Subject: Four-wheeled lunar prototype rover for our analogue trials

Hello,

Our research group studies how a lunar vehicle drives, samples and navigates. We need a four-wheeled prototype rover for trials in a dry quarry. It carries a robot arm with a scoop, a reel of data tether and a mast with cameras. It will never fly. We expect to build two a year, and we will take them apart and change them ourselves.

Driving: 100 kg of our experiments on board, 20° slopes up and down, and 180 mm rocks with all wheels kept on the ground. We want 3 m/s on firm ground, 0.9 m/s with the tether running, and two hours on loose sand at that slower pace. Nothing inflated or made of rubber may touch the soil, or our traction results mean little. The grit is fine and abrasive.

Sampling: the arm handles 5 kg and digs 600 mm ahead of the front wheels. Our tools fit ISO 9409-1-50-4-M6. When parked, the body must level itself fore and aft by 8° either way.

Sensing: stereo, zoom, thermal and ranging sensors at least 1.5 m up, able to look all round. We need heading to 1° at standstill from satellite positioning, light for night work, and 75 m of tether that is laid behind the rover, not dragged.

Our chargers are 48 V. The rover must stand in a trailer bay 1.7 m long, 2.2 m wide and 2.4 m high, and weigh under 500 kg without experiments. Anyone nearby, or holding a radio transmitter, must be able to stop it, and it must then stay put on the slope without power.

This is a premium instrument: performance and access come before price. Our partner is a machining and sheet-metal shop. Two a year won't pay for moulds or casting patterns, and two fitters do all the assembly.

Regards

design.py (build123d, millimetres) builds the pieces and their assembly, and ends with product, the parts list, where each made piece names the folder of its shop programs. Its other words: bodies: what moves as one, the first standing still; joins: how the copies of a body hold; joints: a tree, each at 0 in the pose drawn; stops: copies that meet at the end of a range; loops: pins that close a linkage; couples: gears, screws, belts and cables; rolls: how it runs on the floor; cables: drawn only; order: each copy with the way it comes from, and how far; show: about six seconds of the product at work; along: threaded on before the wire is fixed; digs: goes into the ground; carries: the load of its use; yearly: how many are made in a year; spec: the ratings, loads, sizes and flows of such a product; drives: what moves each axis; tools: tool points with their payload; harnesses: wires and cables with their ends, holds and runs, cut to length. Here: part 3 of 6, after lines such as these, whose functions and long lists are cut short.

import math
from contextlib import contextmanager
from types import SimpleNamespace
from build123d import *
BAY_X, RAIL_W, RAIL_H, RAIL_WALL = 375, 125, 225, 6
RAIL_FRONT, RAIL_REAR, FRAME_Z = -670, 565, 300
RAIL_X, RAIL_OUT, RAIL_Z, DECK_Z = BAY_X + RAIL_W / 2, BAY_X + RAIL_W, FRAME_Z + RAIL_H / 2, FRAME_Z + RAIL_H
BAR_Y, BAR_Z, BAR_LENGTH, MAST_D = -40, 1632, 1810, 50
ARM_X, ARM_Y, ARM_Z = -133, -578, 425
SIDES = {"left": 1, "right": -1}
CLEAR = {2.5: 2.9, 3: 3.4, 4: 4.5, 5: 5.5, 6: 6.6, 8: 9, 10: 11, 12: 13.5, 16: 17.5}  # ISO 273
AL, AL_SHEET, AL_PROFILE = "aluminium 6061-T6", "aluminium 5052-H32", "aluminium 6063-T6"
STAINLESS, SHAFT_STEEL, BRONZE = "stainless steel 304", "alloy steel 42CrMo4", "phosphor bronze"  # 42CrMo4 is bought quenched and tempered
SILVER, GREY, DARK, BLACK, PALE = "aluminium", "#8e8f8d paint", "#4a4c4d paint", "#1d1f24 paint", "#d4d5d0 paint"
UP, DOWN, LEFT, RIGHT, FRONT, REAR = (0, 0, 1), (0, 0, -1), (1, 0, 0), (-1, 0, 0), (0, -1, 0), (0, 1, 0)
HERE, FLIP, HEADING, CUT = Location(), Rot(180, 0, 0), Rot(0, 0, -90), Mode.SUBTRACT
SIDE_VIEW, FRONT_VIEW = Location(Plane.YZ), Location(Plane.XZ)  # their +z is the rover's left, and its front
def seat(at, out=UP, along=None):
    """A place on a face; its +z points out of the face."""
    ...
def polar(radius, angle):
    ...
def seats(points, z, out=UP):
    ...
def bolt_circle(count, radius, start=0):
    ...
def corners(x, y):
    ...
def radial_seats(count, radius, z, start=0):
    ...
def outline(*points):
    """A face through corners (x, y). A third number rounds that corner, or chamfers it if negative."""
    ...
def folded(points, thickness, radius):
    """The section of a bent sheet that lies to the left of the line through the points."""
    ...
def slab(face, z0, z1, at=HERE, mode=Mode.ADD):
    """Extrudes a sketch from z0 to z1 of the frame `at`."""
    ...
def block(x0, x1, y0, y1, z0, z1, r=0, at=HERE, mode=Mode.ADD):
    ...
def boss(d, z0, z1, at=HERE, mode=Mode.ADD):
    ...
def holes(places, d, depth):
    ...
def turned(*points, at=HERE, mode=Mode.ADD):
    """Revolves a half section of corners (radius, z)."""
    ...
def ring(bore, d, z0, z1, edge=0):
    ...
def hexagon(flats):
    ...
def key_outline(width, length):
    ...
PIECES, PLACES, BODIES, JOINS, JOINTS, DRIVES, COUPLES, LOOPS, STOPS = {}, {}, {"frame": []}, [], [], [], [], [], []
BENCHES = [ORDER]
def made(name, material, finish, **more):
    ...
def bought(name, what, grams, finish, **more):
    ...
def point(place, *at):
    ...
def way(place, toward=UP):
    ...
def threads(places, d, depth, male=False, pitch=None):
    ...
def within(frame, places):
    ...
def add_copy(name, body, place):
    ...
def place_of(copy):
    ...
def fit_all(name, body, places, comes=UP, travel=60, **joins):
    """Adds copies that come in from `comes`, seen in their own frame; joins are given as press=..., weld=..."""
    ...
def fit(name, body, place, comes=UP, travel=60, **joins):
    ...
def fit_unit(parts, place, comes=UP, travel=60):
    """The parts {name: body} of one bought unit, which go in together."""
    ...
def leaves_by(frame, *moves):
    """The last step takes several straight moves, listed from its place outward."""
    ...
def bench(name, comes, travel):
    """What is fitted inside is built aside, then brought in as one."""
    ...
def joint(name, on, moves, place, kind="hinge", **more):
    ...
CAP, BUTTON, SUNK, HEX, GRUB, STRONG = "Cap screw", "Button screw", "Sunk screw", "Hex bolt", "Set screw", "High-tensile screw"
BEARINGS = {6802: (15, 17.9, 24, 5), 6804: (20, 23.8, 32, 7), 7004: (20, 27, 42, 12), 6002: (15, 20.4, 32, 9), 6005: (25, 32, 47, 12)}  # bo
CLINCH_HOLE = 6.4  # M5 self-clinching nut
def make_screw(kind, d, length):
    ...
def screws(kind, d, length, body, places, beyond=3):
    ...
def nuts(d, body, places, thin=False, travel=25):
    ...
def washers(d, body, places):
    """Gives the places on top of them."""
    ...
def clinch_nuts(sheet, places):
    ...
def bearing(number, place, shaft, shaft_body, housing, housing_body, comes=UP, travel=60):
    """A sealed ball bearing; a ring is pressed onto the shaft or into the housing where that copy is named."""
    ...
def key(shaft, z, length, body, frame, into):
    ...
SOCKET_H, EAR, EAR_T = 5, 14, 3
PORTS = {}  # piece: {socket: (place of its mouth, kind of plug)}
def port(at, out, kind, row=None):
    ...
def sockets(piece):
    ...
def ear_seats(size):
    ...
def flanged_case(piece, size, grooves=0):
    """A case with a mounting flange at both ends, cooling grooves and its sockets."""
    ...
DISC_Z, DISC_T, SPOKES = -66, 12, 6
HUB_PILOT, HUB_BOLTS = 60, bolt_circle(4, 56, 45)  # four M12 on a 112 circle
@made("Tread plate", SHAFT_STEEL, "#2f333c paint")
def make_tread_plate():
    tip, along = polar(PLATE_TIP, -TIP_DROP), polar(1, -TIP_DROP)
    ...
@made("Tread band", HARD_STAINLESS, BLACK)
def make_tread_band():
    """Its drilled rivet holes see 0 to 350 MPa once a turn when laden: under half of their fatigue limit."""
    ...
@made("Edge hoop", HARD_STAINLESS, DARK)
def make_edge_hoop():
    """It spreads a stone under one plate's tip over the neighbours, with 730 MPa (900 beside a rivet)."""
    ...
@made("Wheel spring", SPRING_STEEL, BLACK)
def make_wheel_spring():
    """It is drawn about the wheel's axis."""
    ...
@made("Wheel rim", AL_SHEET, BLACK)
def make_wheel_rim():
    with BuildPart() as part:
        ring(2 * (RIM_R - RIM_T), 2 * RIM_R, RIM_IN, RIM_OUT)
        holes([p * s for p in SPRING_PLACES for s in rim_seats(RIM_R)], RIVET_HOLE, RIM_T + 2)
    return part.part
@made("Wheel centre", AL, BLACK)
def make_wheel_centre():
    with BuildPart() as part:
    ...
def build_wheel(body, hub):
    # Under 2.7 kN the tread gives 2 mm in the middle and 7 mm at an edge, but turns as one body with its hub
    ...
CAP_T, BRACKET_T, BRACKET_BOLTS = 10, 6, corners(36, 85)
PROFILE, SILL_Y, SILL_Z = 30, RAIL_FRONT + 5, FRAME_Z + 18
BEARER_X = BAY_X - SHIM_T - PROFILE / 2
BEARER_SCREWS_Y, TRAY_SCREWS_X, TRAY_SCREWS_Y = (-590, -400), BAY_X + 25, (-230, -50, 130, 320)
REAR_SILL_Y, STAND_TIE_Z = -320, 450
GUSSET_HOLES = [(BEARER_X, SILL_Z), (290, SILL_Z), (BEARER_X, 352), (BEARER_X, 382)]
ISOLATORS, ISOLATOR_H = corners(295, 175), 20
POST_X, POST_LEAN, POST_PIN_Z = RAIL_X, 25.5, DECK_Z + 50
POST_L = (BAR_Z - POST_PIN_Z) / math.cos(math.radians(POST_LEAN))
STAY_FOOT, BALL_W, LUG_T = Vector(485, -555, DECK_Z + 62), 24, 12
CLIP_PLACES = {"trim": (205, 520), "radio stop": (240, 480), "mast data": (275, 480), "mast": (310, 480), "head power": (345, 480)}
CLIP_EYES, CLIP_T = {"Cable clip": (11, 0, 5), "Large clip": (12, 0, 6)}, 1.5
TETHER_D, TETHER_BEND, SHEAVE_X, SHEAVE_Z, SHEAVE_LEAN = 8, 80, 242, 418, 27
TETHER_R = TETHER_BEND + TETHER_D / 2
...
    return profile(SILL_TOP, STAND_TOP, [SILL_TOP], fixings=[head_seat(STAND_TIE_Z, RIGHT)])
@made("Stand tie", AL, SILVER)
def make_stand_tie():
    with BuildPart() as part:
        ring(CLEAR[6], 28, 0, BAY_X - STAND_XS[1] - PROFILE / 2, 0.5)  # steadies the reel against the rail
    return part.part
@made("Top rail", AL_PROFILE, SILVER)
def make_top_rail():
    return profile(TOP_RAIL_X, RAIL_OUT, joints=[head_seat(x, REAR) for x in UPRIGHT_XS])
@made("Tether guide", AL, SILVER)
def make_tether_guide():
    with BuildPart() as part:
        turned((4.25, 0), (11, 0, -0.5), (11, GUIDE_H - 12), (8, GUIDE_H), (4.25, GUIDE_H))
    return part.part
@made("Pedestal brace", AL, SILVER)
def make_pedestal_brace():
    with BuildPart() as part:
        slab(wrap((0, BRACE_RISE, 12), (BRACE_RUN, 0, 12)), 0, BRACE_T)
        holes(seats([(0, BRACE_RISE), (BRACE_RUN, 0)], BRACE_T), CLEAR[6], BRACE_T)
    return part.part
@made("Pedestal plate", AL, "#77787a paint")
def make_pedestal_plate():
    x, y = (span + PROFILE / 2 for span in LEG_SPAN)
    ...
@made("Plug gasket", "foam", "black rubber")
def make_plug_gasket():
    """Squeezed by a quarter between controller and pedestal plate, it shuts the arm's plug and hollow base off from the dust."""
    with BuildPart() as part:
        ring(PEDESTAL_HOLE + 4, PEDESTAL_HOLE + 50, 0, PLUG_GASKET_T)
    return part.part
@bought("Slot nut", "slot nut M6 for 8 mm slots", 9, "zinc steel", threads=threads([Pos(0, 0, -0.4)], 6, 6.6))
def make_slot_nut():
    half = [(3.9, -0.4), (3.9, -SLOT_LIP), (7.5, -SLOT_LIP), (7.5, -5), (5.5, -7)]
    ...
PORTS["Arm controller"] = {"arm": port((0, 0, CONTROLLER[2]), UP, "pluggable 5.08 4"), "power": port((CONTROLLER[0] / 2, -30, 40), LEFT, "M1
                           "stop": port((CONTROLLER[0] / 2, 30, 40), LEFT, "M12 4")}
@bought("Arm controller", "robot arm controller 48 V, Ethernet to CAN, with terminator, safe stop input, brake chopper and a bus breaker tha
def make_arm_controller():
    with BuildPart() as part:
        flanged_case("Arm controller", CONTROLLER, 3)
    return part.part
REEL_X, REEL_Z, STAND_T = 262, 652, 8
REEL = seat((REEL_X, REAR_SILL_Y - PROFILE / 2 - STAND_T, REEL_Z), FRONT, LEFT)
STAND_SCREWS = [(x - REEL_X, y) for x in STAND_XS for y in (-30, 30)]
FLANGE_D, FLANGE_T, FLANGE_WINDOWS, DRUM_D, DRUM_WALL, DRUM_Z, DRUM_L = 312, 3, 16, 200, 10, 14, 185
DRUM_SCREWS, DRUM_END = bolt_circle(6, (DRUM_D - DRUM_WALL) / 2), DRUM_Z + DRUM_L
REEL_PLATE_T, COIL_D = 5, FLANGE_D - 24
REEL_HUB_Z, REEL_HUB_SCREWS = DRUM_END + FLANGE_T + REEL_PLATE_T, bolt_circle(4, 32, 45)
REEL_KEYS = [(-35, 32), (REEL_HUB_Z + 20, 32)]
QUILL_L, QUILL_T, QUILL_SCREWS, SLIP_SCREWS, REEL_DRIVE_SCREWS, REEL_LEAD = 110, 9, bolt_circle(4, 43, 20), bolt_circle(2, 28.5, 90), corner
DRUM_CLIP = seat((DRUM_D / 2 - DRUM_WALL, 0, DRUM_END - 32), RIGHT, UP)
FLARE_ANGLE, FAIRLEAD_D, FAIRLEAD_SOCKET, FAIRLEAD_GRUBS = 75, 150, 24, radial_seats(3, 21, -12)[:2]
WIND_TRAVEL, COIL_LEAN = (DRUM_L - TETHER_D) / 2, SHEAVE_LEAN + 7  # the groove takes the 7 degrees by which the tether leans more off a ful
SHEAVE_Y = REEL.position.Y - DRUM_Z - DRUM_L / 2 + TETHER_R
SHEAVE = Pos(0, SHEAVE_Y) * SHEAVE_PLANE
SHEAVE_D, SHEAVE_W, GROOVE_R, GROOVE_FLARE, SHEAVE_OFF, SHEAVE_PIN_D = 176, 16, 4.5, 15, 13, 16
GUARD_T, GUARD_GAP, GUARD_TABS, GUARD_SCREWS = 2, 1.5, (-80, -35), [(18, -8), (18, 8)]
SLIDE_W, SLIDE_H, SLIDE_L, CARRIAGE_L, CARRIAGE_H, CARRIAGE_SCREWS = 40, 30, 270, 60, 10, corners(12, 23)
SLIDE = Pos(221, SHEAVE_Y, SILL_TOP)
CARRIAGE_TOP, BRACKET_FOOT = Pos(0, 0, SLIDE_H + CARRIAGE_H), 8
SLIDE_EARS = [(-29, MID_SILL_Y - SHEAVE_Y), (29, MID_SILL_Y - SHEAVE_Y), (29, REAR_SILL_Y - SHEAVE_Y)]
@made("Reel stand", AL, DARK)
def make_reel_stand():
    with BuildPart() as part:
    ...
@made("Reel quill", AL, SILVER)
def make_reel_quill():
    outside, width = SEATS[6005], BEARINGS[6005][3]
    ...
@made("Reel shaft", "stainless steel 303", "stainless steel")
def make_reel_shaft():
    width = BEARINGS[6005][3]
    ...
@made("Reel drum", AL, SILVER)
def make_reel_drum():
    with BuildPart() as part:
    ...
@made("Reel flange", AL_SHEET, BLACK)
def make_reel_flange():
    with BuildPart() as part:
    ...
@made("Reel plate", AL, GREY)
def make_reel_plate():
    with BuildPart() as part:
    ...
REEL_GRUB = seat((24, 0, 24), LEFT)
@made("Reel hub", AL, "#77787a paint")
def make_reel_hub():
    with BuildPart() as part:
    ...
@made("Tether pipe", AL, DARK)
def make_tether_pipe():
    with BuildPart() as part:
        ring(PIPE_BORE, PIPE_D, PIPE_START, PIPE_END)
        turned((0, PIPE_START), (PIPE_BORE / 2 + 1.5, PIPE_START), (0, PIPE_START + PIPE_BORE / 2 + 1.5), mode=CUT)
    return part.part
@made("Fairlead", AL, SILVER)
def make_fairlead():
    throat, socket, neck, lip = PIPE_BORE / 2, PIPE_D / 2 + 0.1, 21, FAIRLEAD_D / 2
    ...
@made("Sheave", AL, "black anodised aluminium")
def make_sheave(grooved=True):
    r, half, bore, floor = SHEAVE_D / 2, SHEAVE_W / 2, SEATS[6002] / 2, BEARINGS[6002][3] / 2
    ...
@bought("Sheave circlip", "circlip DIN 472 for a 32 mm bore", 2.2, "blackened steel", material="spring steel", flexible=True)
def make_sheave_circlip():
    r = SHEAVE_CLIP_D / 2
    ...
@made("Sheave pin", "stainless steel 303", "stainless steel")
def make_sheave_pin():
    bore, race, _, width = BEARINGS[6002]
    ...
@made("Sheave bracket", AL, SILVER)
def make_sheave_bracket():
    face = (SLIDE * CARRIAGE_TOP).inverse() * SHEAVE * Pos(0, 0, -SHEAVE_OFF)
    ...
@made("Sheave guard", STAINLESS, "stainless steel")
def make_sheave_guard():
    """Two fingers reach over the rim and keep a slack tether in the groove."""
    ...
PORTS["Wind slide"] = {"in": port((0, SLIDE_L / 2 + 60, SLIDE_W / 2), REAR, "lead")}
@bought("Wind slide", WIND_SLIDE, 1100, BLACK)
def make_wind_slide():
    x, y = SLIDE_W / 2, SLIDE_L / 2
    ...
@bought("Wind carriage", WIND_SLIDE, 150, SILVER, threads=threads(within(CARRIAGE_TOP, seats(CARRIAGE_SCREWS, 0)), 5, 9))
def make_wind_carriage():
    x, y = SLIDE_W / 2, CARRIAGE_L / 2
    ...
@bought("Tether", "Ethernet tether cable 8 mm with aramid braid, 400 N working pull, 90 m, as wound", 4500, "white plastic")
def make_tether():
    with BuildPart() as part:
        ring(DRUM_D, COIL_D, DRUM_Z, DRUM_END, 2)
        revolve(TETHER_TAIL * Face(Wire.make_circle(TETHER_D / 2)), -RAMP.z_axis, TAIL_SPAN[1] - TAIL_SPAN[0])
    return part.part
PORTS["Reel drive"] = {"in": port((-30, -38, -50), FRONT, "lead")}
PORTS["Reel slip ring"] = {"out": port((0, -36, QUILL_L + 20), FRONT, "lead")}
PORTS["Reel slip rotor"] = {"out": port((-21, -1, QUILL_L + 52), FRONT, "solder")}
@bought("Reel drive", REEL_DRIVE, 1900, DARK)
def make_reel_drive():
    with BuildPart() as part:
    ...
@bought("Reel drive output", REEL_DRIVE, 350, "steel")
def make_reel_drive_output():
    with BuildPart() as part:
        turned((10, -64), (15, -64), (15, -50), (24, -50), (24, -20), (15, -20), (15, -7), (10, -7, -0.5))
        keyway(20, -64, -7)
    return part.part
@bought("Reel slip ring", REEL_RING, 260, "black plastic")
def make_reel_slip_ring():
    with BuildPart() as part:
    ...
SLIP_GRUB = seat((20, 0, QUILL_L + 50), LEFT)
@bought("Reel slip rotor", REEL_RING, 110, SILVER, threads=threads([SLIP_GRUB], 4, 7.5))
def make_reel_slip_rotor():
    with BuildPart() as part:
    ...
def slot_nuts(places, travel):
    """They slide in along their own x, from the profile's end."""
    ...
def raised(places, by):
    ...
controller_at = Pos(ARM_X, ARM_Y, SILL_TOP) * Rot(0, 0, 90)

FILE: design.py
with bench("tray", way(HERE), 250):
    sills = [Pos(0, y, SILL_Z) * SIDE_VIEW for y in (SILL_Y, MID_SILL_Y, REAR_SILL_Y)]
    SILLS = [fit(name, "frame", place) for name, place in zip(("Front sill", "Middle sill", "Rear sill"), sills)]
    controller_nuts = slot_nuts([seat((controller_at * s).position - (0, 0, EAR_T), UP, (-math.copysign(1, s.position.Y), 0, 0)) for s in ear_seats(CONTROLLER)], 470)
    slide_nuts = [s for place in within(SLIDE, seats(SLIDE_EARS, 0)) for s in slot_nuts([place], 180)]
    fit_all("Pedestal leg", "frame", [Pos(*p) for p in LEGS])
    STAND_POSTS = fit_all("Stand post", "frame", [Pos(x, REAR_SILL_Y) for x in STAND_XS])
    screws(CAP, 8, 40, "frame", within(sills[0], FRONT_SILL_JOINTS[:2]) + [sills[1] * head_seat(x) for x in LEG_XS] + [sills[2] * head_seat(x) for x in STAND_XS])
    brace_faces = [y - PROFILE / 2 for y in (SILL_Y, MID_SILL_Y)]
    brace_nuts = slot_nuts([seat((LEG_XS[1] + BRACE_RUN, y, SILL_Z), FRONT, LEFT) for y in brace_faces], 360)
    brace_nuts += slot_nuts([seat((LEG_XS[1], y, SILL_Z + BRACE_RISE), FRONT, UP) for y in brace_faces], 50)
    gusset_nuts = slot_nuts([seat((i * GUSSET_HOLES[1][0], brace_faces[0], SILL_Z), FRONT, (i, 0, 0)) for i in (-1, 1)], 110)
    stand_nuts = [s for y in (-30, 30) for s in slot_nuts([REEL * seat((x, y, -STAND_T), UP, REAR) for x, v in STAND_SCREWS if v == y], 120)]
    fit_all("Pedestal brace", "frame", [Pos(LEG_XS[1], y, SILL_Z) * FRONT_VIEW for y in brace_faces], travel=20)
    screws(BUTTON, 6, 12, "frame", raised(brace_nuts, BRACE_T))
    fit("Reel stand", "frame", REEL)
    screws(BUTTON, 6, 16, "frame", raised(stand_nuts, STAND_T))
    bearer_places = [seat((i * BEARER_X, 0, SILL_Z), REAR, (0, 0, -i)) for i in (1, -1)]
    BEARERS = fit_all("Bearer", "frame", bearer_places, FRONT)
    screws(CAP, 8, 40, "frame", [b * s for b in bearer_places for s in BEARER_JOINTS])
fit_all("Tray shim", "frame", [seat((i * BAY_X, y, SILL_Z), (-i, 0, 0), UP) for i in (-1, 1) for y in BEARER_SCREWS_Y], LEFT)
screws(CAP, 6, 35, "frame", [b * s for b in bearer_places for s in BEARER_FIXINGS], 20)
fit("Stand tie", "frame", Pos(STAND_XS[1] + PROFILE / 2, REAR_SILL_Y, STAND_TIE_Z) * SIDE_VIEW, LEFT)
screws(CAP, 6, 75, "frame", [place_of(STAND_POSTS[1]) * head_seat(STAND_TIE_Z, RIGHT)], 12)
WIND_DRIVE = fit_unit({"Wind slide": "frame", "Wind carriage": "wind carriage"}, SLIDE)
leaves_by(HERE, (0, 0, 10), (0, -200, 0))
screws(BUTTON, 6, 10, "frame", raised(slide_nuts, EAR_T))
with bench("sheave bracket", way(HERE), 60):
    sheave_stub = fit("Sheave pin", "wind carriage", SHEAVE, press=fit("Sheave bracket", "wind carriage", SLIDE * CARRIAGE_TOP))
screws(BUTTON, 5, 16, "wind carriage", within(SLIDE * CARRIAGE_TOP, seats(CARRIAGE_SCREWS, BRACKET_FOOT)), 70)
fit("Sheave guard", "wind carriage", SHEAVE * Pos(0, 0, -SHEAVE_OFF), travel=25)
screws(BUTTON, 4, 10, "wind carriage", within(SHEAVE, seats(GUARD_SCREWS, GUARD_T - SHEAVE_OFF)), 25)
with bench("sheave", way(SHEAVE), SHEAVE_W):
    pulley, bearing_face = fit("Sheave", "sheave", SHEAVE), SHEAVE * Pos(0, 0, -BEARINGS[6002][3] / 2)
    bearing(6002, bearing_face, sheave_stub, "wind carriage", pulley, "sheave", DOWN)
    fit("Sheave circlip", "sheave", bearing_face * FLIP, travel=15, snap=pulley)
leaves_by(SHEAVE, (0, 0, SHEAVE_W + 0.5), (0, -150, 0))
fit("Small circlip", "wind carriage", SHEAVE * Pos(0, 0, BEARINGS[6002][3] / 2), travel=15, snap=sheave_stub)
joint("level wind", "frame", "wind carriage", SLIDE * seat((0, 0, SLIDE_H / 2), REAR), "slide", range=[-WIND_TRAVEL, WIND_TRAVEL])
joint("sheave", "wind carriage", "sheave", SHEAVE)
DRIVES.append({"joint": "level wind", "by": WIND_DRIVE, "rated": 150, "peak": 150, "speed": 40})
tail_mouth = TETHER_LINE * Pos(0, 0, PIPE_END)
fit("Fairlead", "frame", tail_mouth)
screws(GRUB, 6, 12, "frame", raised(within(tail_mouth, FAIRLEAD_GRUBS), 3.49))
bracket_face = RAIL_FRONT - CAP_T - BRACKET_T
for i in SIDES.values():
    fit("Corner bracket", "frame", seat((0, bracket_face + BRACKET_T * (i > 0), 0), (0, -i, 0), (i, 0, 0)), (0, 0, i))
    screws(BUTTON, 10, 16, "frame", [seat((i * RAIL_X + x, bracket_face, RAIL_Z + z), FRONT) for x, z in BRACKET_BOLTS])
    screws(BUTTON, 8, 55, "frame", [seat((i * BEARER_X, bracket_face, SILL_Z), FRONT)])
screws(BUTTON, 6, 14, "frame", raised(gusset_nuts, BRACKET_T))
ARM_CONTROLLER = fit("Arm controller", "frame", controller_at, travel=100)
screws(BUTTON, 6, 10, "frame", raised(controller_nuts, EAR_T))
fit("Plug gasket", "frame", controller_at * Pos(0, 0, CONTROLLER[2]), glue=ARM_CONTROLLER)
ARM_BASE = Pos(ARM_X, ARM_Y, ARM_Z)
PEDESTAL = fit("Pedestal plate", "frame", ARM_BASE)
screws(SUNK, 8, 30, "frame", seats(LEGS, ARM_Z))

GLANDS = {"reel stand": fit("Small gland", "frame", REEL * Pos(*REEL_LEAD))}
with bench("reel spindle", way(REEL), 70):
    quill, spindle = fit("Reel quill", "frame", REEL), fit("Reel shaft", "reel", REEL, travel=180)
    bearing(6005, REEL, spindle, "reel", quill, "frame", DOWN, 80)
    bearing(6005, REEL * Pos(0, 0, QUILL_L - BEARINGS[6005][3]), spindle, "reel", quill, "frame", UP, 210)
    REEL_RINGS = fit_unit({"Reel slip ring": "frame", "Reel slip rotor": "reel"}, REEL, travel=200)
    screws(CAP, 4, 50, "frame", within(REEL, seats(SLIP_SCREWS, QUILL_L + 42)))
    screws(GRUB, 4, 6, "reel", [REEL * SLIP_GRUB * Pos(0, 0, -1.52)])
screws(CAP, 6, 16, "frame", within(REEL, seats(QUILL_SCREWS, QUILL_T)), 280)
for slot in REEL_KEYS:
    key(20, *slot, "reel", REEL, spindle)
REEL_MOTOR = fit_unit({"Reel drive": "frame", "Reel drive output": "reel"}, REEL, DOWN)
screws(CAP, 5, 60, "frame", within(REEL, seats(REEL_DRIVE_SCREWS, -63, DOWN)))
with bench("drum", way(REEL), 300):
    fit("Reel drum", "reel", REEL)
    TETHER_CLIP = fit("Large clip", "reel", REEL * DRUM_CLIP * Pos(0, 0, 0.2), travel=20)
    screws(BUTTON, 5, 10, "reel", [place_of(TETHER_CLIP) * Pos(0, 0, CLIP_T)])
    fit("Reel flange", "reel", REEL * Pos(0, 0, DRUM_Z - FLANGE_T), DOWN)
    screws(BUTTON, 5, 12, "reel", within(REEL, seats(DRUM_SCREWS, DRUM_Z - FLANGE_T, DOWN)))
    fit("Reel flange", "reel", REEL * Pos(0, 0, DRUM_END))
    TETHER = add_copy("Tether", "reel", REEL)
    BENCHES[-1].append({"put": [TETHER], "in_place": "wound"})
with bench("drum end", way(REEL), 110):
    fit("Reel plate", "reel", REEL * Pos(0, 0, DRUM_END + FLANGE_T))
    fit("Reel hub", "reel", REEL * Pos(0, 0, REEL_HUB_Z))
    screws(BUTTON, 6, 14, "reel", within(REEL, seats(REEL_HUB_SCREWS, DRUM_END + FLANGE_T, DOWN)))
screws(BUTTON, 5, 16, "reel", within(REEL, seats(DRUM_SCREWS, REEL_HUB_Z)))
screws(GRUB, 6, 12, "reel", [REEL * Pos(0, 0, REEL_HUB_Z) * Rot(0, 0, 180) * REEL_GRUB * Pos(0, 0, -2.01)])
joint("reel", "frame", "reel", REEL * Pos(0, 0, QUILL_L / 2))
# 1.05 m/s on the bare drum keeps up with low gear, the only one in which the tether is used; the motor's current sets the pull, and the clutch slips at 55 to 80 N
DRIVES.append({"joint": "reel", "by": REEL_MOTOR, "rated": 4, "peak": 8, "speed": 600, "brake": True})
off_coil = Pos(REEL_X, SHEAVE_Y - TETHER_R, REEL_Z) * Rot(0, 90 - COIL_LEAN, 0) * Pos(0, 0, -(COIL_D + TETHER_D) / 2)
on_sheave = [SHEAVE * Rot(0, 0, angle) * Pos(0, -TETHER_R) for angle in (0, 45, 90)]
TETHER_RUN = [["wind carriage", point(p), way(p, LEFT)] for p in (off_coil, *on_sheave)] + [["frame", point(TETHER_LINE, 0, 0, z), way(TETHER_LINE)] for z in (PIPE_START, PIPE_END, PIPE_END + 110)]
fit_all("Upright", "frame", [Pos(x, SILL_Y) for x in UPRIGHT_XS], travel=220)
screws(CAP, 8, 40, "frame", within(sills[0], FRONT_SILL_JOINTS[2:]))
screws(BUTTON, 6, 14, "frame", raised(slot_nuts([seat((x, brace_faces[0], z), FRONT, UP) for x, z in GUSSET_HOLES[2:]], 200), BRACKET_T))
top_rail_at = Pos(0, SILL_Y, TOP_RAIL_Z) * SIDE_VIEW
fit("Top rail", "frame", top_rail_at, REAR)
screws(CAP, 8, 40, "frame", [top_rail_at * head_seat(UPRIGHT_XS[1], REAR)])
guide_at = Pos(UPRIGHT_XS[0], SILL_Y, TOP_RAIL_Z + PROFILE / 2)
fit("Tether guide", "frame", guide_at)
screws(CAP, 8, 100, "frame", raised([guide_at], GUIDE_H))

TYRES = []
for wheel, place in WHEELS.items():
    TYRES.append([wheel, *build_wheel(wheel, place)])
    screws(HEX, 12, 25, wheel, washers(12, wheel, within(place, seats(HUB_BOLTS, DISC_Z + DISC_T))))


# ================================================================ batteries
# Each pack is charged at its plug, reached from above behind the box. To change them, the tray is unscrewed from below and lowered on a jack.
TRAY_T, TRAY_FRONT, TRAY_REAR, TRAY_X, TRAY_LIP = 4, -285, 400, TRAY_SCREWS_X + 20, 30
PACK, PACK_X, PACK_Y, PACK_Z = (190, 480, 180), 102, 10, FRAME_Z
# Tie bolts draw two channels down on pads, which press each pack to the tray with 2 kN, eight times its weight, whatever its height.
# At each end a stop with a pocket for each pack is pushed up to them and screwed fast through slots.
STRAP_W, STRAP_H, STRAP_T, STRAP_Y, PAD_T, PAD_SQUEEZE = 40, 20, 3, 110, 6, 2
TIE_XS, TIE_L, TIE_THREAD = (-2 * PACK_X, 0, 2 * PACK_X), 210, 41
PACK_STOP_T, PACK_PLAY, PACK_STOP_SCREWS = 8, 0.4, [(x, PACK[1] / 2 + 17) for x in (-180, -60, 60, 180)]

PORTS["Battery pack"] = {"out": port((-55, PACK[1] / 2, 110), REAR, "SB50")}


def tray_screws(z):
    return seats([(i * TRAY_SCREWS_X, y) for i in (-1, 1) for y in TRAY_SCREWS_Y], z, DOWN)


def pack_stop_screws(z, out=UP):
    return seats([(x, PACK_Y + j * y) for j in (-1, 1) for x, y in PACK_STOP_SCREWS], z, out)


def tie_bolts(z, out=UP):
    return seats([(x, PACK_Y + j * STRAP_Y) for j in (-1, 1) for x in TIE_XS], z, out)


@made("Battery tray", AL_SHEET, DARK)
def make_battery_tray():
    with BuildPart() as part:
        block(-TRAY_X, TRAY_X, TRAY_FRONT + 14, TRAY_REAR - 14, 0, TRAY_T, 6)
        slab(folded([(TRAY_FRONT, TRAY_LIP), (TRAY_FRONT, 0), (TRAY_REAR, 0), (TRAY_REAR, TRAY_LIP)], TRAY_T, 6), 14 - BAY_X, BAY_X - 14, SIDE_VIEW)
        for place in tray_screws(0):  # slots, for the frame's width as welded
            slab(key_outline(CLEAR[8], CLEAR[8] + 6), -TRAY_T, 0, place, CUT)
        holes(pack_stop_screws(TRAY_T), CLINCH_HOLE, TRAY_T)
        holes(tie_bolts(TRAY_T), CLEAR[8], TRAY_T)
    return part.part


def strap_corners():
    half = [(STRAP_W / 2, 0), (STRAP_W / 2, STRAP_H), (STRAP_W / 2 - STRAP_T, STRAP_H), (STRAP_W / 2 - STRAP_T, STRAP_T)]
    return half + [(-y, z) for y, z in half[::-1]]


@made("Battery strap", AL_PROFILE, SILVER)
def make_battery_strap():
    with BuildPart() as part:
        slab(outline(*strap_corners()), TIE_XS[0] - 14, TIE_XS[-1] + 14, SIDE_VIEW)
        holes(seats([(x, 0) for x in TIE_XS], STRAP_T), CLEAR[8], STRAP_T)
    return part.part


@made("Battery pad", "foam", "black rubber")
def make_battery_pad():
    """Firm cellular rubber, 0.15 MPa when squeezed by a third."""
    with BuildPart() as part:
        block(3 - PACK[0] / 2, PACK[0] / 2 - 3, -STRAP_W / 2, STRAP_W / 2, 0, PAD_T, 2)
    return part.part


@made("Battery stop", AL, SILVER)
def make_battery_stop():
    end, side, half = PACK[1] / 2, PACK_X + PACK[0] / 2 + 16, PACK[0] / 2 + PACK_PLAY
    with BuildPart() as part:
        block(-side, side, end - 25, end + 34, 0, PACK_STOP_T, 4)
        for x in (-PACK_X, PACK_X):
            block(x - half, x + half, 0, end, 0, PACK_STOP_T, mode=CUT)
        for at in PACK_STOP_SCREWS:
            slab(key_outline(6, 12), 0, PACK_STOP_T, Pos(*at) * Rot(0, 0, 90), CUT)
    return part.part


@bought("Tie bolt", "hexagon bolt DIN 931 M8 x 210", 88, "stainless steel", threads=threads([Pos(0, 0, TIE_THREAD - TIE_L)], 8, TIE_THREAD, male=True))
def make_tie_bolt():
    return make_screw(HEX, 8, TIE_L)


@bought("Battery pack", "LiFePO4 battery pack 48 V 50 Ah with protection, thermistor and 50 A fuse", 25000, "black plastic")
def make_battery_pack():
    x, y, high = PACK[0] / 2, PACK[1] / 2, PACK[2]
    with BuildPart() as part:
        slab(outline((-y, 0), (y, 0), (y, high, 4), (-y, high, 4)), -x, x, SIDE_VIEW)
        sockets("Battery pack")
    return part.part


# ================================================================ avionics box
BOX_X, BOX_FRONT, BOX_BROW, BOX_REAR, BROW_Z, BOX_TOP, BOX_T, HEAT_T = 350, -223, -263, 237, 805, 976, 2, 8
FLOOR_Z = DECK_Z + BRACKET_T + ISOLATOR_H + HEAT_T
FOAM_T, FOAM_GAP, FOAM_W, GAP_WASHER = 3, 2, 8, 12  # closed-cell gaskets, squeezed by a third down to washers
BOX_FOOT, FOOT_FLANGE, LID_FLANGE = FLOOR_Z + FOAM_GAP, 44, 25
FOOT_SCREWS = [(i * (BOX_X - 34), y) for i in (-1, 1) for y in (-130, 130)]
LID_SCREWS = [(i * (BOX_X - 15), y) for i in (-1, 1) for y in (-230, -13, 204)]
LACING_D, LACING_YS, LACING_Z = 10, (-150, 60), 705
PANEL_OUT, PANEL_Y, PANEL_Z, PANEL_HOLE = 50, (-135, 165), (645, 945), 22.4
INDICATORS, MAIN_SWITCH, STOP_BUTTONS = [(-70, 893), (-108, 842), (-70, 842)], (15, 811), [(-260, 900), (260, 900)]
BROW_PLATE, BROW_PLATE_W, BROW_STRIP, BROW_SCREW_X = (291, 865), 40, (280, BROW_Z + 15), 48  # on the front, at its left end
BROW_FACE = Pos(0, BOX_BROW) * FRONT_VIEW
ANGLE_Y, ANGLE_Z, ANGLE_HOLES = -212, (640, 935), (665, 789, 857)


def brow_screws(z, out=UP):
    return within(BROW_FACE * Pos(*BROW_STRIP), seats(bolt_circle(2, BROW_SCREW_X), z, out))


def box_side(side):
    inside = lambda y: y - math.copysign(BOX_T, y)
    with BuildPart() as part:
        slab(folded([(BOX_X - FOOT_FLANGE, BOX_FOOT), (BOX_X, BOX_FOOT), (BOX_X, BOX_TOP), (BOX_X - LID_FLANGE, BOX_TOP)], BOX_T, BOX_T), -inside(BOX_REAR), -inside(BOX_BROW), FRONT_VIEW)
        slab(outline((BOX_BROW, FLOOR_Z), (inside(BOX_FRONT), FLOOR_Z), (inside(BOX_FRONT), BROW_Z + BOX_T, 4), (BOX_BROW + 5, BROW_Z + BOX_T), (BOX_BROW, BROW_Z + 7)), 0, BOX_X, SIDE_VIEW, CUT)
        holes(seats(FOOT_SCREWS[2:], BOX_FOOT + BOX_T), CLEAR[6], BOX_T)
        holes(seats(LID_SCREWS[3:], BOX_TOP), CLINCH_HOLE, BOX_T)
        if side > 0:  # window behind the control panel
            block(PANEL_Y[0] + 6, 70, 760, PANEL_Z[1] - 15, BOX_X - BOX_T, BOX_X, 10, SIDE_VIEW, CUT)
        else:
            mirror(about=Plane.YZ, mode=Mode.REPLACE)
    return part.part


@made("Box left side", AL_SHEET, GREY)
def make_box_left_side():
    return box_side(1)


@made("Box right side", AL_SHEET, GREY)
def make_box_right_side():
    return box_side(-1)


@made("Box front", AL_SHEET, GREY)
def make_box_front():
    with BuildPart() as part:
        slab(folded([(BOX_BROW, BOX_TOP), (BOX_BROW, BROW_Z), (BOX_FRONT, BROW_Z), (BOX_FRONT, BOX_FOOT)], BOX_T, BOX_T), -BOX_X, BOX_X, SIDE_VIEW)
        holes(brow_screws(0), CLINCH_HOLE, BOX_T)
    return part.part


@made("Brow plate", AL_SHEET, GREY)
def make_brow_plate():
    half = BROW_PLATE_W / 2
    with BuildPart() as part:
        block(-half, half, -half, half, 0, BOX_T, 3)
    return part.part


@made("Brow strip", AL_SHEET, PALE)
def make_brow_strip():
    with BuildPart() as part:
        block(-BROW_SCREW_X - 10, BROW_SCREW_X + 10, -7, 7, 0, BOX_T, 3)
        holes(seats(bolt_circle(2, BROW_SCREW_X), BOX_T), CLEAR[5], BOX_T)
    return part.part


@made("Box rear", AL_SHEET, GREY)
def make_box_rear():
    with BuildPart() as part:
        block(-BOX_X, BOX_X, BOX_FOOT, BOX_TOP, 0, BOX_T)
        holes(seats(STOP_BUTTONS, BOX_T), PANEL_HOLE, BOX_T)
    return part.part


@made("Lacing bar", AL, GREY)
def make_lacing_bar():
    with BuildPart() as part:
        boss(LACING_D, BOX_T - BOX_X, BOX_X - BOX_T)
    return part.part


@made("Box lid", AL_SHEET, GREY)
def make_box_lid():
    with BuildPart() as part:
        slab(folded([(BOX_BROW - BOX_T, -14), (BOX_BROW - BOX_T, 0), (BOX_REAR + BOX_T, 0), (BOX_REAR + BOX_T, -14)], BOX_T, BOX_T), -BOX_X, BOX_X, SIDE_VIEW)
        holes(seats(LID_SCREWS, BOX_T), 6, BOX_T)
    return part.part


def box_gasket(front, flange, screw_points):
    with BuildPart() as part:
        block(-BOX_X, BOX_X, front, BOX_REAR, 0, FOAM_T, 2)
        block(flange - BOX_X, BOX_X - flange, front + FOAM_W, BOX_REAR - FOAM_W, 0, FOAM_T, 2, mode=CUT)
        holes(seats(screw_points, FOAM_T), GAP_WASHER + 0.5, FOAM_T)
    return part.part


@made("Foot gasket", "foam", "black rubber")
def make_foot_gasket():
    return box_gasket(BOX_FRONT, FOOT_FLANGE, FOOT_SCREWS)


@made("Lid gasket", "foam", "black rubber")
def make_lid_gasket():
    return box_gasket(BOX_BROW, LID_FLANGE, LID_SCREWS)


@made("Gap washer", STAINLESS, "stainless steel")
def make_gap_washer():
    with BuildPart() as part:
        ring(CLEAR[6], GAP_WASHER, 0, FOAM_GAP)
    return part.part


@made("Control panel", AL_SHEET, "#6c6e6c paint")
def make_control_panel():
    (y0, y1), (z0, z1), gap = PANEL_Y, PANEL_Z, 2 * BOX_T + 0.5  # the corners are welded shut; the beads are left off
    with BuildPart() as part:
        slab(folded([(0, y0), (PANEL_OUT, y0), (PANEL_OUT, y1), (0, y1)], BOX_T, BOX_T), z0 + gap, z1 - gap)
        slab(folded([(0, z0), (PANEL_OUT, z0), (PANEL_OUT, z1), (0, z1)], BOX_T, BOX_T), gap - y1, -y0 - gap, FRONT_VIEW)
        holes(within(SIDE_VIEW, seats([*INDICATORS, MAIN_SWITCH], PANEL_OUT)), PANEL_HOLE, BOX_T)
    return part.part


@made("Box angle", AL_SHEET, PALE)
def make_box_angle():
    with BuildPart() as part:
        slab(folded([(0, 35), (0, 0), (PANEL_OUT - 4, 0)], BOX_T, BOX_T), *ANGLE_Z)
        holes([seat((24, 0, z), FRONT) for z in ANGLE_HOLES], 16, BOX_T)
    return part.part


# ---------------------------------------------------------------- panel parts, M22 x 1.5
PANEL_THREAD = threads([HERE], 22, 14, male=True, pitch=1.5)
PORTS.update({name: {"in": port((0, 0, -34), DOWN, "lead")} for name in ("Indicator", "Main switch", "Stop button")})


def panel_part(name, *head):
    turned((0, -34), (9.5, -34), (9.5, -14), (11, -14), (11, 0), *head)
    sockets(name)


@bought("Indicator", "green LED indicator lamp 24 V 20 mA, 22 mm", 25, "#4dffa0 plastic", threads=PANEL_THREAD)
def make_indicator():
    with BuildPart() as part:
        panel_part("Indicator", (14, 0), (14, 3), (11, 9, 5), (0, 9))
    return part.part


@bought("Main switch", "battery isolator switch 48 V 100 A", 160, "light grey plastic", threads=threads([Pos(0, 0, 8)], 22, 10, male=True, pitch=1.5))
def make_main_switch():
    with BuildPart() as part:
        turned((0, -34), (22, -34, 3), (22, -BOX_T), (11, -BOX_T), (11, 8, -1), (0, 8))
        block(-3, 3, -10, 10, 8, 24, 2)
        sockets("Main switch")
    return part.part


@bought("Stop button", "emergency stop mushroom button, two breaking contacts, 24 V", 70, "red plastic", threads=PANEL_THREAD)
def make_stop_button():
    with BuildPart() as part:
        panel_part("Stop button", (15, 0), (15, 10), (10, 10), (10, 18), (20, 18), (20, 30, 8), (0, 30))
    return part.part


@bought("Panel nut", "panel nut M22 x 1.5", 8, "zinc steel", threads=threads([Pos(0, 0, 5)], 22, 5, pitch=1.5))
def make_panel_nut():
    with BuildPart() as part:
        slab(hexagon(26), 0, 5)
        Hole(11)
    return part.part


def gland(thread, bore):
    with BuildPart() as part:
        slab(hexagon(thread + 4), 0, 4)
        turned((0, -8), (thread / 2, -8), (thread / 2, 6), (thread / 2 + 2, 6), (thread / 2 + 2, 20, 4), (0, 20))
        Hole(bore / 2)
    return part.part


@bought("Small gland", "cable gland M16 x 1.5", 14, "black plastic", threads=threads([HERE], 16, 8, male=True, pitch=1.5))
def make_small_gland():
    return gland(16, 6.3)


@bought("Middle gland", "cable gland M16 x 1.5 with strain relief, for 7 to 9 mm", 14, "black plastic", threads=threads([HERE], 16, 8, male=True, pitch=1.5))
def make_middle_gland():
    return gland(16, TETHER_D + 0.2)


def p_clip(name, cable_d):
    eye = Pos(CLIP_EYES[name]) * FRONT_VIEW
    with BuildPart() as part:
        block(-6, eye.position.X, -6, 6, 0, CLIP_T)
        boss(cable_d + 3.6, -6, 6, eye)
        boss(cable_d + 0.2, -6, 6, eye, CUT)
        Hole(CLEAR[5] / 2)
    return part.part


@bought("Cable clip", "cushioned P-clip for 6 mm cable", 4, "zinc steel")
def make_cable_clip():
    return p_clip("Cable clip", 6)


@bought("Large clip", "cushioned P-clip for 8 mm cable", 5, "zinc steel")
def make_large_clip():
    return p_clip("Large clip", 8)


@bought("Large gland", "cable gland M25 x 1.5", 30, "black plastic", threads=threads([HERE], 25, 8, male=True, pitch=1.5))
def make_large_gland():
    return gland(25, 13.2)


# ---------------------------------------------------------------- units on the heat plate
UNIT_SIZES = {"Fuse block": (200, 60, 45), "Contactor": (60, 80, 65), "Motor drive": (130, 130, 40), "Converter": (130, 70, 40), "Safety relay": (150, 70, 50),
              "Computer": (150, 110, 60), "Network switch": (110, 70, 35), "Inertial unit": (40, 40, 25)}
UNIT_SOCKETS = {  # x, y and plug of each socket in the top
    "Fuse block": {"right pack": (-80, 15, "ferrule"), "left pack": (80, 15, "ferrule"), "right": (-80, -15, "ferrule"), "left": (80, -15, "ferrule"), "switch": (25, 15, "ferrule"),
                   "head": (-25, 15, "ferrule"), "converter": (-25, -15, "ferrule"), "arm": (25, -15, "ferrule")},
    "Contactor": {"in": (0, 28, "ferrule"), "out": (0, -28, "ferrule"), "coil": (0, 0, "pluggable 3.81 4")},
    "Motor drive": {"in": (0, 50, "ferrule"), "motor": (0, 15, "ferrule"), "signal": (0, -15, "pluggable 3.81 8"), "bus in": (-35, -48, "pluggable 3.81 3"), "bus out": (35, -48, "pluggable 3.81 3")},
    "Converter": {"in": (-42, 20, "ferrule"), "bridges": (0, 20, "ferrule"), "board": (42, 20, "ferrule"), "relay": (-42, -18, "ferrule"), "computer": (0, -18, "ferrule"), "switch": (42, -18, "ferrule")},
    "Safety relay": {"in": (54, -18, "pluggable 3.81 2"), "left": (54, 18, "pluggable 3.81 4"), "right": (18, 18, "pluggable 3.81 4"), "left button": (-18, 18, "pluggable 3.81 4"),
                     "right button": (-54, 18, "pluggable 3.81 4"), "arm": (-54, -18, "pluggable 3.81 4"), "radio": (0, -18, "pluggable 3.81 8"),
                     "head in": (-54, 0, "ferrule"), "head out": (-18, 0, "ferrule"), "bridges in": (18, 0, "ferrule"), "bridges out": (54, 0, "ferrule")},
    "Computer": {"in": (-45, 35, "pluggable 3.81 2"), "bus": (-45, -10, "pluggable 3.81 3"), "net": (45, 0, "RJ45"), "usb": (0, 35, "USB-A")},
    "Network switch": {"in": (-30, 20, "pluggable 3.81 2"), "computer": (-36, -15, "RJ45"), "arm": (-12, -15, "RJ45"), "tether": (12, -15, "RJ45"), "mast": (36, -15, "RJ45")},
    "Inertial unit": {"usb": (0, 0, "USB-A")}}
UNIT_PLACES = {"Fuse block": [(0, 150)], "Contactor": [(175, 150), (-175, 150)], "Motor drive": [(165, 25), (-165, 25)], "Converter": [(0, 65)], "Safety relay": [(-190, -88)],
               "Computer": [(150, -104)], "Network switch": [(-190, -170)], "Inertial unit": [(0, -5)]}
PORTS.update({name: {label: port((x, y, UNIT_SIZES[name][2]), UP, kind) for label, (x, y, kind) in table.items()} for name, table in UNIT_SOCKETS.items()})
LARGE_GLANDS = {"left pack": (60, 208), "right pack": (-140, 212), "left motor": (270, -16), "right motor": (-270, 16)}
SMALL_GLANDS = {"left signal": (270, 20), "right signal": (-270, -20), "left rocker": (285, 110), "right rocker": (-285, 110), "trim": (-40, 210), "mast": (235, 212), "mast data": (200, 212),
                "head power": (270, 212), "radio stop": (165, 212), "level wind": (275, -100), "reel": (232, -195), "tether": (180, -195), "arm": (60, -195), "arm data": (20, -195), "arm stop": (-20, -195)}
BOARD_AT, BOARD_SIZE, BOARD_T, SPACER_L = (-20, -105), (140, 110), 1.6, 18
BOARD_SCREWS = corners(BOARD_SIZE[0] / 2 - 5, BOARD_SIZE[1] / 2 - 5) + bolt_circle(2, BOARD_SIZE[1] / 2 - 5, 90)


@made("Heat plate", AL, SILVER)
def make_heat_plate():
    with BuildPart() as part:
        block(-BOX_X, BOX_X, BOX_FRONT, BOX_REAR, -HEAT_T, 0, 2)
        holes(seats(ISOLATORS, 0), CLEAR[8], HEAT_T)
        holes(seats(FOOT_SCREWS, 0) + [Pos(*at, -EAR_T) * s for name, places in UNIT_PLACES.items() for at in places for s in ear_seats(UNIT_SIZES[name])], 6, HEAT_T)
        holes(within(Pos(*BOARD_AT), seats(BOARD_SCREWS, 0)), 3, HEAT_T)
        holes(seats(LARGE_GLANDS.values(), 0), 25, HEAT_T)
        holes(seats(SMALL_GLANDS.values(), 0), 16, HEAT_T)
    return part.part


def plate_unit(name, grooves=0):
    with BuildPart() as part:
        flanged_case(name, UNIT_SIZES[name], grooves)
    return part.part


@bought("Fuse block", "48 V fuse block with battery monitor: fuses 100 A main, 2 x 40 A drives, 10 A slow arm, 3 A slow head, 15 A converter", 900, "black plastic")
def make_fuse_block():
    return plate_unit("Fuse block")


@bought("Contactor", "two-pole DC contactor 48 V 80 A with precharge resistor and mirror contact, coil 24 V with suppressor", 650, "black plastic")
def make_contactor():
    return plate_unit("Contactor")


@bought("Motor drive", "brushless motor controller 48 V 50 A, CAN, with switchable terminator and brake output", 1000, "#24408e paint")
def make_motor_drive():
    return plate_unit("Motor drive", 2)


@bought("Converter", "DC converter 48 V to 24 V 600 W with fused outputs: 2 x 12 A, 3 x 3 A", 750, SILVER)
def make_converter():
    return plate_unit("Converter", 2)


@bought("Safety relay", "safety relay 24 V: three two-channel inputs with test pulses, monitored reset, contactor feedback, three outputs and two power contacts, 12 A at 24 V and 5 A at 48 V", 350, "yellow plastic")
def make_safety_relay():
    return plate_unit("Safety relay")


@bought("Computer", "fanless computer 24 V 35 W with terminated CAN", 1500, DARK)
def make_computer():
    return plate_unit("Computer", 3)


@bought("Network switch", "Ethernet switch 24 V 10 W", 350, DARK)
def make_network_switch():
    return plate_unit("Network switch")


@bought("Inertial unit", "inertial sensor unit, USB", 60, "orange plastic")
def make_inertial_unit():
    return plate_unit("Inertial unit")


@made("Vehicle board", "FR4", "green plastic")
def make_vehicle_board():
    x, y = (size / 2 for size in BOARD_SIZE)
    with BuildPart() as part:
        block(-x, x, -y, y, 0, BOARD_T, 3)
        holes(seats(BOARD_SCREWS, BOARD_T), 3.2, BOARD_T)
    return part.part


@bought("Spacer", "hexagon spacer M3 x 18, male and female", 3, "zinc steel", threads=threads([HERE], 3, 8, male=True) + threads([Pos(0, 0, SPACER_L)], 3, 10))
def make_spacer():
    with BuildPart() as part:
        slab(hexagon(5), 0, SPACER_L)
        boss(3, -8, 0)
        holes(Pos(0, 0, SPACER_L), 3, 10)
    return part.part


# ---------------------------------------------------------------- assembly of batteries and box
fit_all("Isolator", "frame", seats(ISOLATORS, DECK_Z + BRACKET_T))
screws(HEX, 8, 14, "frame", seats(ISOLATORS, DECK_Z, DOWN))
leaves_by(HERE, (0, 0, -17), (-40, 0, 0))  # past the tether's pipe
with bench("battery tray", way(HERE, DOWN), 200):
    clinch_nuts(fit("Battery tray", "frame", Pos(0, 0, PACK_Z - TRAY_T)), pack_stop_screws(PACK_Z - TRAY_T, DOWN))
    PACKS = dict(zip(SIDES, fit_all("Battery pack", "frame", [Pos(i * PACK_X, PACK_Y, PACK_Z) for i in SIDES.values()], travel=250)))
    for turn in (0, 180):
        fit("Battery stop", "frame", Pos(0, PACK_Y, PACK_Z) * Rot(0, 0, turn), travel=TRAY_LIP + 10)
    screws(BUTTON, 5, 16, "frame", pack_stop_screws(PACK_Z + PACK_STOP_T))
    strap_z = PACK_Z + PACK[2] + PAD_T - PAD_SQUEEZE
    for y in (PACK_Y - STRAP_Y, PACK_Y + STRAP_Y):
        pads = fit_all("Battery pad", "frame", [Pos(i * PACK_X, y, PACK_Z + PACK[2]) for i in SIDES.values()])
        fit("Battery strap", "frame", Pos(0, y, strap_z), glue=pads)
    fit_all("Tie bolt", "frame", tie_bolts(PACK_Z - TRAY_T, DOWN), travel=TIE_L)
    nuts(8, "frame", washers(8, "frame", tie_bolts(strap_z + STRAP_T)))
screws(BUTTON, 8, 16, "frame", tray_screws(PACK_Z - TRAY_T))
fit("Heat plate", "frame", Pos(0, 0, FLOOR_Z))
screws(BUTTON, 8, 16, "frame", seats(ISOLATORS, FLOOR_Z))
GLANDS |= {label: fit("Middle gland" if label in ("arm", "mast") else name, "frame", Pos(*at, FLOOR_Z)) for name, table in (("Large gland", LARGE_GLANDS), ("Small gland", SMALL_GLANDS)) for label, at in table.items()}
for name, places in UNIT_PLACES.items():
    fit_all(name, "frame", seats(places, FLOOR_Z))
    screws(BUTTON, 6, 10, "frame", [p * s for p in seats(places, FLOOR_Z) for s in ear_seats(UNIT_SIZES[name])])
board_at = Pos(*BOARD_AT, FLOOR_Z + SPACER_L)
fit_all("Spacer", "frame", within(board_at, seats(BOARD_SCREWS, -SPACER_L)))
VEHICLE_BOARD = fit("Vehicle board", "frame", board_at)
screws(CAP, 3, 8, "frame", within(board_at, seats(BOARD_SCREWS, BOARD_T)))
fit("Foot gasket", "frame", Pos(0, 0, FLOOR_Z), travel=100)
fit_all("Gap washer", "frame", seats(FOOT_SCREWS, FLOOR_Z))
with bench("box", way(HERE), 150):
    left_side = fit("Box left side", "frame", HERE)
    clinch_nuts(left_side, seats(LID_SCREWS[3:], BOX_TOP - BOX_T, DOWN))
    ends = [fit("Box front", "frame", HERE, FRONT, weld=left_side), fit("Box rear", "frame", Pos(0, BOX_REAR) * FRONT_VIEW, DOWN, weld=left_side)]
    LACING_BARS = fit_all("Lacing bar", "frame", [Pos(0, y, LACING_Z) * SIDE_VIEW for y in LACING_YS], DOWN, weld=left_side)
    with bench("box side", way(HERE, RIGHT), 60):
        clinch_nuts(fit("Box right side", "frame", HERE, weld=ends + LACING_BARS), seats(LID_SCREWS[:3], BOX_TOP - BOX_T, DOWN))
    fit("Control panel", "frame", Pos(BOX_X, 0), LEFT, weld=left_side)
    fit("Box angle", "frame", Pos(BOX_X, ANGLE_Y), LEFT, weld=left_side)
    clinch_nuts(ends[0], brow_screws(-BOX_T, DOWN))
    fit("Brow plate", "frame", BROW_FACE * Pos(*BROW_PLATE), glue=ends[0])
    fit("Brow strip", "frame", BROW_FACE * Pos(*BROW_STRIP))
    screws(BUTTON, 5, 8, "frame", brow_screws(BOX_T))
    on_panel = lambda points: within(SIDE_VIEW, seats(points, BOX_X + PANEL_OUT))
    for name, places in (("Indicator", on_panel(INDICATORS)), ("Stop button", [seat((x, BOX_REAR, z), REAR) for x, z in STOP_BUTTONS])):
        fit_all(name, "frame", places)
        fit_all("Panel nut", "frame", [p * Pos(0, 0, -BOX_T) * FLIP for p in places], travel=45)
    fit_all("Main switch", "frame", on_panel([MAIN_SWITCH]))
    leaves_by(HERE, (-150, 0, 0), (0, 0, 220))
    fit_all("Panel nut", "frame", on_panel([MAIN_SWITCH]))
CLIPS = {label: fit("Large clip" if label == "mast" else "Cable clip", "frame", Pos(*at, DECK_Z), travel=20) for label, at in CLIP_PLACES.items()}
screws(BUTTON, 5, 8, "frame", seats(CLIP_PLACES.values(), DECK_Z + CLIP_T))
BOX_DOWN = screws(BUTTON, 6, 12, "frame", seats(FOOT_SCREWS, BOX_FOOT + BOX_T))[-1]  # the box is wired after this step
fit("Lid gasket", "frame", Pos(0, 0, BOX_TOP))
fit_all("Gap washer", "frame", seats(LID_SCREWS, BOX_TOP))
fit("Box lid", "frame", Pos(0, 0, BOX_TOP + FOAM_GAP), glue="Lid gasket-1")
screws(BUTTON, 5, 10, "frame", seats(LID_SCREWS, BOX_TOP + FOAM_GAP + BOX_T))


# ================================================================ mast (a post's z runs down it from the crossbar's axis, its y faces forward)
MAST_WALL, COPE, BAR_HOLE = 3, 12, 14
BAR = Pos(0, BAR_Y, BAR_Z)
KNEE_OUT, KNEE_DOWN, KNEE_W, KNEE_T = 205, 235, 22, 8
STAY_LUG_AT, STAY_LUG_OUT, STAY_LUG_T, STAY_D, STAY_ROD_D, STAY_ROD_L, PLUG_L = 122, 50, 8, 25, 18, 170, 14
CLAMP_R, CLAMP_W, CLAMP_SPLIT, CLAMP_SCREW, CLAMP_SHOULDER = 38, 30, 0.5, 34, 16
CLAMP_EAR = CLAMP_SCREW + 7
LAMP_X, LAMP_ARM, LAMP_SWING, LAMP = 728, 72, 45, (120, 64, 50)
ANTENNAS, ANTENNA_D = [(-877, 1968), (877, 1968)], 168  # x, and height of the underside
STALK_D, STALK_SUNK, STALK_TIP, COLLAR_H = 10, 11, 12, 32
END_CHANNEL = [(-30, -38), (30, -38), (30, 0), (-30, 0), (-30, -3), (27, -3), (27, -35), (-30, -35)]
SHELF_T, RADIO_SHELVES = 4, (655, 850, 1040)  # cross plates behind the left post, by their distance down it
RADIOS = {"Stop receiver": (-79, (70, 125, 45)), "Data radio": (76, (62, 125, 45)), "Mast hub": (-73, (58, 290, 50)), "Position receiver": (96, (96, 290, 60))}  # offset; width, length, depth


def post_frame(i):
    lean = polar(1, POST_LEAN)
    return seat((i * POST_X, BAR_Y, BAR_Z), (0, lean[1], -lean[0]), LEFT)


def stay_ends(i):
    return Vector(i * STAY_FOOT.X, STAY_FOOT.Y, STAY_FOOT.Z), (post_frame(i) * Pos(i * (BALL_W + STAY_LUG_T) / 2, STAY_LUG_OUT, STAY_LUG_AT)).position


STAY_L = (stay_ends(1)[1] - stay_ends(1)[0]).length
STAY_TUBE = (ROD_END_OUT + STAY_ROD_L, STAY_L - ROD_END_OUT - PLUG_L)
STAY_WALL, POST_END = 2, POST_L + 22


@made("Crossbar", AL, SILVER)
def make_crossbar():
    with BuildPart() as part:
        ring(MAST_D - 2 * MAST_WALL, MAST_D, -BAR_LENGTH / 2, BAR_LENGTH / 2)
        holes(radial_seats(1, MAST_D / 2, 0, 90), BAR_HOLE, MAST_D)  # the head's wires
    return part.part


@made("Mast post", AL, SILVER)
def make_mast_post():
    with BuildPart() as part:
        ring(MAST_D - 2 * MAST_WALL, MAST_D, COPE, POST_END)
        boss(MAST_D, -MAST_D, MAST_D, SIDE_VIEW, CUT)
        holes(radial_seats(1, MAST_D / 2, POST_L), 12.5, MAST_D)
    return part.part


@made("Post plug", AL, SILVER)
def make_post_plug():
    r = MAST_D / 2 - MAST_WALL - 0.15  # it keeps the bolt from crushing the tube
    with BuildPart() as part:
        turned((0, -42), (r, -42, -1), (r, 0), (MAST_D / 2, 0), (MAST_D / 2, 4, -1), (0, 4))
        holes(radial_seats(1, MAST_D / 2, POST_L - POST_END), 12.5, MAST_D)
    return part.part


@made("Knee", AL, SILVER)
def make_knee():
    r, slant = MAST_D / 2, KNEE_W * math.sqrt(2)
    with BuildPart() as part:
        slab(outline((KNEE_OUT, r), (KNEE_OUT - slant, r), (r, KNEE_DOWN - slant), (r, KNEE_DOWN), (r + 4, KNEE_DOWN), (KNEE_OUT, r + 4)), -KNEE_T / 2, KNEE_T / 2)
    return part.part


@made("Stay lug", AL, SILVER)
def make_stay_lug():
    with BuildPart() as part:
        slab(outline((MAST_D / 2, -30), (STAY_LUG_OUT + 16, -15, 14), (STAY_LUG_OUT + 16, 15, 14), (MAST_D / 2, 30)), -STAY_LUG_T / 2, STAY_LUG_T / 2)
        holes(Pos(STAY_LUG_OUT, 0, STAY_LUG_T / 2), 12.5, STAY_LUG_T)
    return part.part


@made("Stay tube", AL, SILVER)
def make_stay_tube():
    with BuildPart() as part:
        ring(STAY_D - 2 * STAY_WALL, STAY_D, *STAY_TUBE)
    return part.part


@made("Stay rod", AL, SILVER)
def make_stay_rod():
    spigot = STAY_D / 2 - STAY_WALL - 0.15
    with BuildPart() as part:
        turned((0, 0), (STAY_ROD_D / 2, 0, -0.5), (STAY_ROD_D / 2, STAY_ROD_L - 12), (15, STAY_ROD_L - 6), (15, STAY_ROD_L), (spigot, STAY_ROD_L), (spigot, STAY_ROD_L + 20, -1), (0, STAY_ROD_L + 20))
        holes(FLIP, 12, 28)
    return part.part


@made("Stay plug", AL, SILVER)
def make_stay_plug():
    spigot = STAY_D / 2 - STAY_WALL - 0.15
    with BuildPart() as part:
        turned((6, -14), (spigot, -14, -1), (spigot, 0), (STAY_D / 2, 0), (STAY_D / 2, PLUG_L, -2), (6, PLUG_L))
    return part.part


@bought("Tube plug", "ribbed tube plug for 50 x 3 tube", 10, "light grey plastic", material="LDPE")
def make_tube_plug():
    r = MAST_D / 2 - MAST_WALL + 0.04
    with BuildPart() as part:
        turned((0, 0), (r - 2, 0), (r - 2, -14), (r, -14, -1), (r, 0), (MAST_D / 2, 0), (MAST_D / 2, 4, 3), (0, 4))
    return part.part


@bought("Grommet", "rubber grommet for a 14 mm hole", 1, "black rubber", material="rubber EPDM")
def make_grommet():
    r = BAR_HOLE / 2
    with BuildPart() as part:
        turned((r - 2, -6, 0.8), (r + 1.5, -6), (r + 1.5, -4.7), (r, -4.7), (r, 0), (r + 2.5, 0), (r + 2.5, 1.5, 1), (r - 2, 1.5, 1))
    return part.part


def clamp_seats(x, z=0):
    return [seat((x, y, z), RIGHT) for y in (-CLAMP_SCREW, CLAMP_SCREW)]


def clamp_half(*back):
    """Half of a split clamp on the 50 mm tube, which runs along z; its back is mirrored."""
    half = [(CLAMP_SPLIT, CLAMP_EAR), *back]
    slab(outline(*[(x, -y, *r) for x, y, *r in half], *half[::-1]), -CLAMP_W / 2, CLAMP_W / 2)
    Hole(MAST_D / 2)


@made("Clamp base", AL, SILVER)
def make_clamp_base():
    with BuildPart() as part:
        clamp_half((20, CLAMP_EAR), (CLAMP_R, 20))
        holes(clamp_seats(CLAMP_SPLIT), 6, 17.5)
        holes(seat((CLAMP_R, 0, 0), LEFT), 10, 15)
    return part.part


@made("Clamp cap", AL, SILVER)
def make_clamp_cap():
    with BuildPart() as part:
        clamp_half((CLAMP_SHOULDER, CLAMP_EAR), (CLAMP_SHOULDER, 24, 4.5), (CLAMP_R, 24, -8))
        holes(clamp_seats(CLAMP_SPLIT), CLEAR[6], CLAMP_SHOULDER)
        holes(seat((CLAMP_R, 0, 0), LEFT), 10, 15)
    return part.part


@made("Lamp clamp", AL, SILVER)
def make_lamp_clamp():
    with BuildPart() as part:
        clamp_half((24, CLAMP_EAR), (LAMP_ARM + 14, 14, 12))
        holes(clamp_seats(CLAMP_SPLIT), 6, 17.5)
        holes(Pos(LAMP_ARM, 0, CLAMP_W / 2), CLEAR[8], CLAMP_W)
    return part.part


LAMP_PIVOTS = [seat((i * LAMP[0] / 2, 0, 0), (i, 0, 0)) for i in (-1, 1)]
PORTS["Floodlight"] = {"in": port((0, -10, -LAMP[2] / 2), DOWN, "lead")}


@bought("Floodlight", "LED floodlight lamp 24 V 24 W", 480, PALE, threads=threads(LAMP_PIVOTS, 8, 14))
def make_floodlight():
    x, y, z = (size / 2 for size in LAMP)
    with BuildPart() as part:
        block(-x, x, -y, y, -z, z, 16)
        block(6 - x, x - 6, 6 - y, y - 6, z - 5, z, 11, mode=CUT)
        with Locations((0, 0, -z)), GridLocations(14, 0, 6, 1):  # cooling fins
            Box(4, LAMP[1], 24, mode=CUT)
        holes(LAMP_PIVOTS, 8, 14)
        sockets("Floodlight")
    return part.part


@bought("Floodlight lens", "LED floodlight lamp 24 V 24 W", 40, "white plastic")
def make_floodlight_lens():
    x, y, z = (size / 2 for size in LAMP)
    with BuildPart() as part:
        block(6 - x, x - 6, 6 - y, y - 6, z - 5, z + 1, 11)
    return part.part


def stalk_length(top):
    return top + STALK_TIP - BAR_Z - CLAMP_R + STALK_SUNK


def stalk_threads(top):
    return threads([FLIP], STALK_D, STALK_SUNK + COLLAR_H + 4, male=True) + threads([Pos(0, 0, stalk_length(top))], STALK_D, STALK_TIP + 10, male=True)


def stalk(top):
    with BuildPart() as part:
        turned((0, 0), (STALK_D / 2, 0, -0.8), (STALK_D / 2, stalk_length(top), -0.8), (0, stalk_length(top)))
    return part.part


@made("Long stalk", SHAFT_STEEL, DARK, threads=stalk_threads(ANTENNAS[0][1]))
def make_long_stalk():
    return stalk(ANTENNAS[0][1])


@made("Stalk collar", AL, SILVER, threads=threads([FLIP], STALK_D, COLLAR_H))
def make_stalk_collar():
    with BuildPart() as part:
        turned((STALK_D / 2, 0), (14, 0, -0.5), (14, COLLAR_H - 12), (9, COLLAR_H), (STALK_D / 2, COLLAR_H))
    return part.part

PIECES["Clamp base"]["threads"] = threads([seat((CLAMP_R, 0, 0), LEFT)], STALK_D, CLAMP_R - MAST_D / 2)
PORTS["Antenna"] = {"out": port((0, 32, 0), DOWN, "SMA")}


@bought("Antenna", "satellite positioning antenna, 5/8-11 mount with M10 bush", 420, "#c9cac6 plastic", threads=threads([FLIP], STALK_D, 16))
def make_antenna():
    r = ANTENNA_D / 2
    with BuildPart() as part:
        turned((0, 0), (42, 0), (46, 5), (r - 20, 5), (r - 18, -3), (r - 10, -3, 3), (r - 7, 18), (r, 20, 2), (r, 38, 10), (45, 52, 60), (0, 52))
        holes(FLIP, STALK_D, 16)
        sockets("Antenna")
    return part.part


@made("End bracket", AL_PROFILE, PALE)
def make_end_bracket():
    with BuildPart() as part:
        slab(outline(*END_CHANNEL), -25, 92, SIDE_VIEW)
        holes(HERE, CLEAR[10], 3)
        holes(Pos(0, 0, -35), 20, 3)
        holes(Pos(66, 0, 0), CLEAR[8], 38)
    return part.part
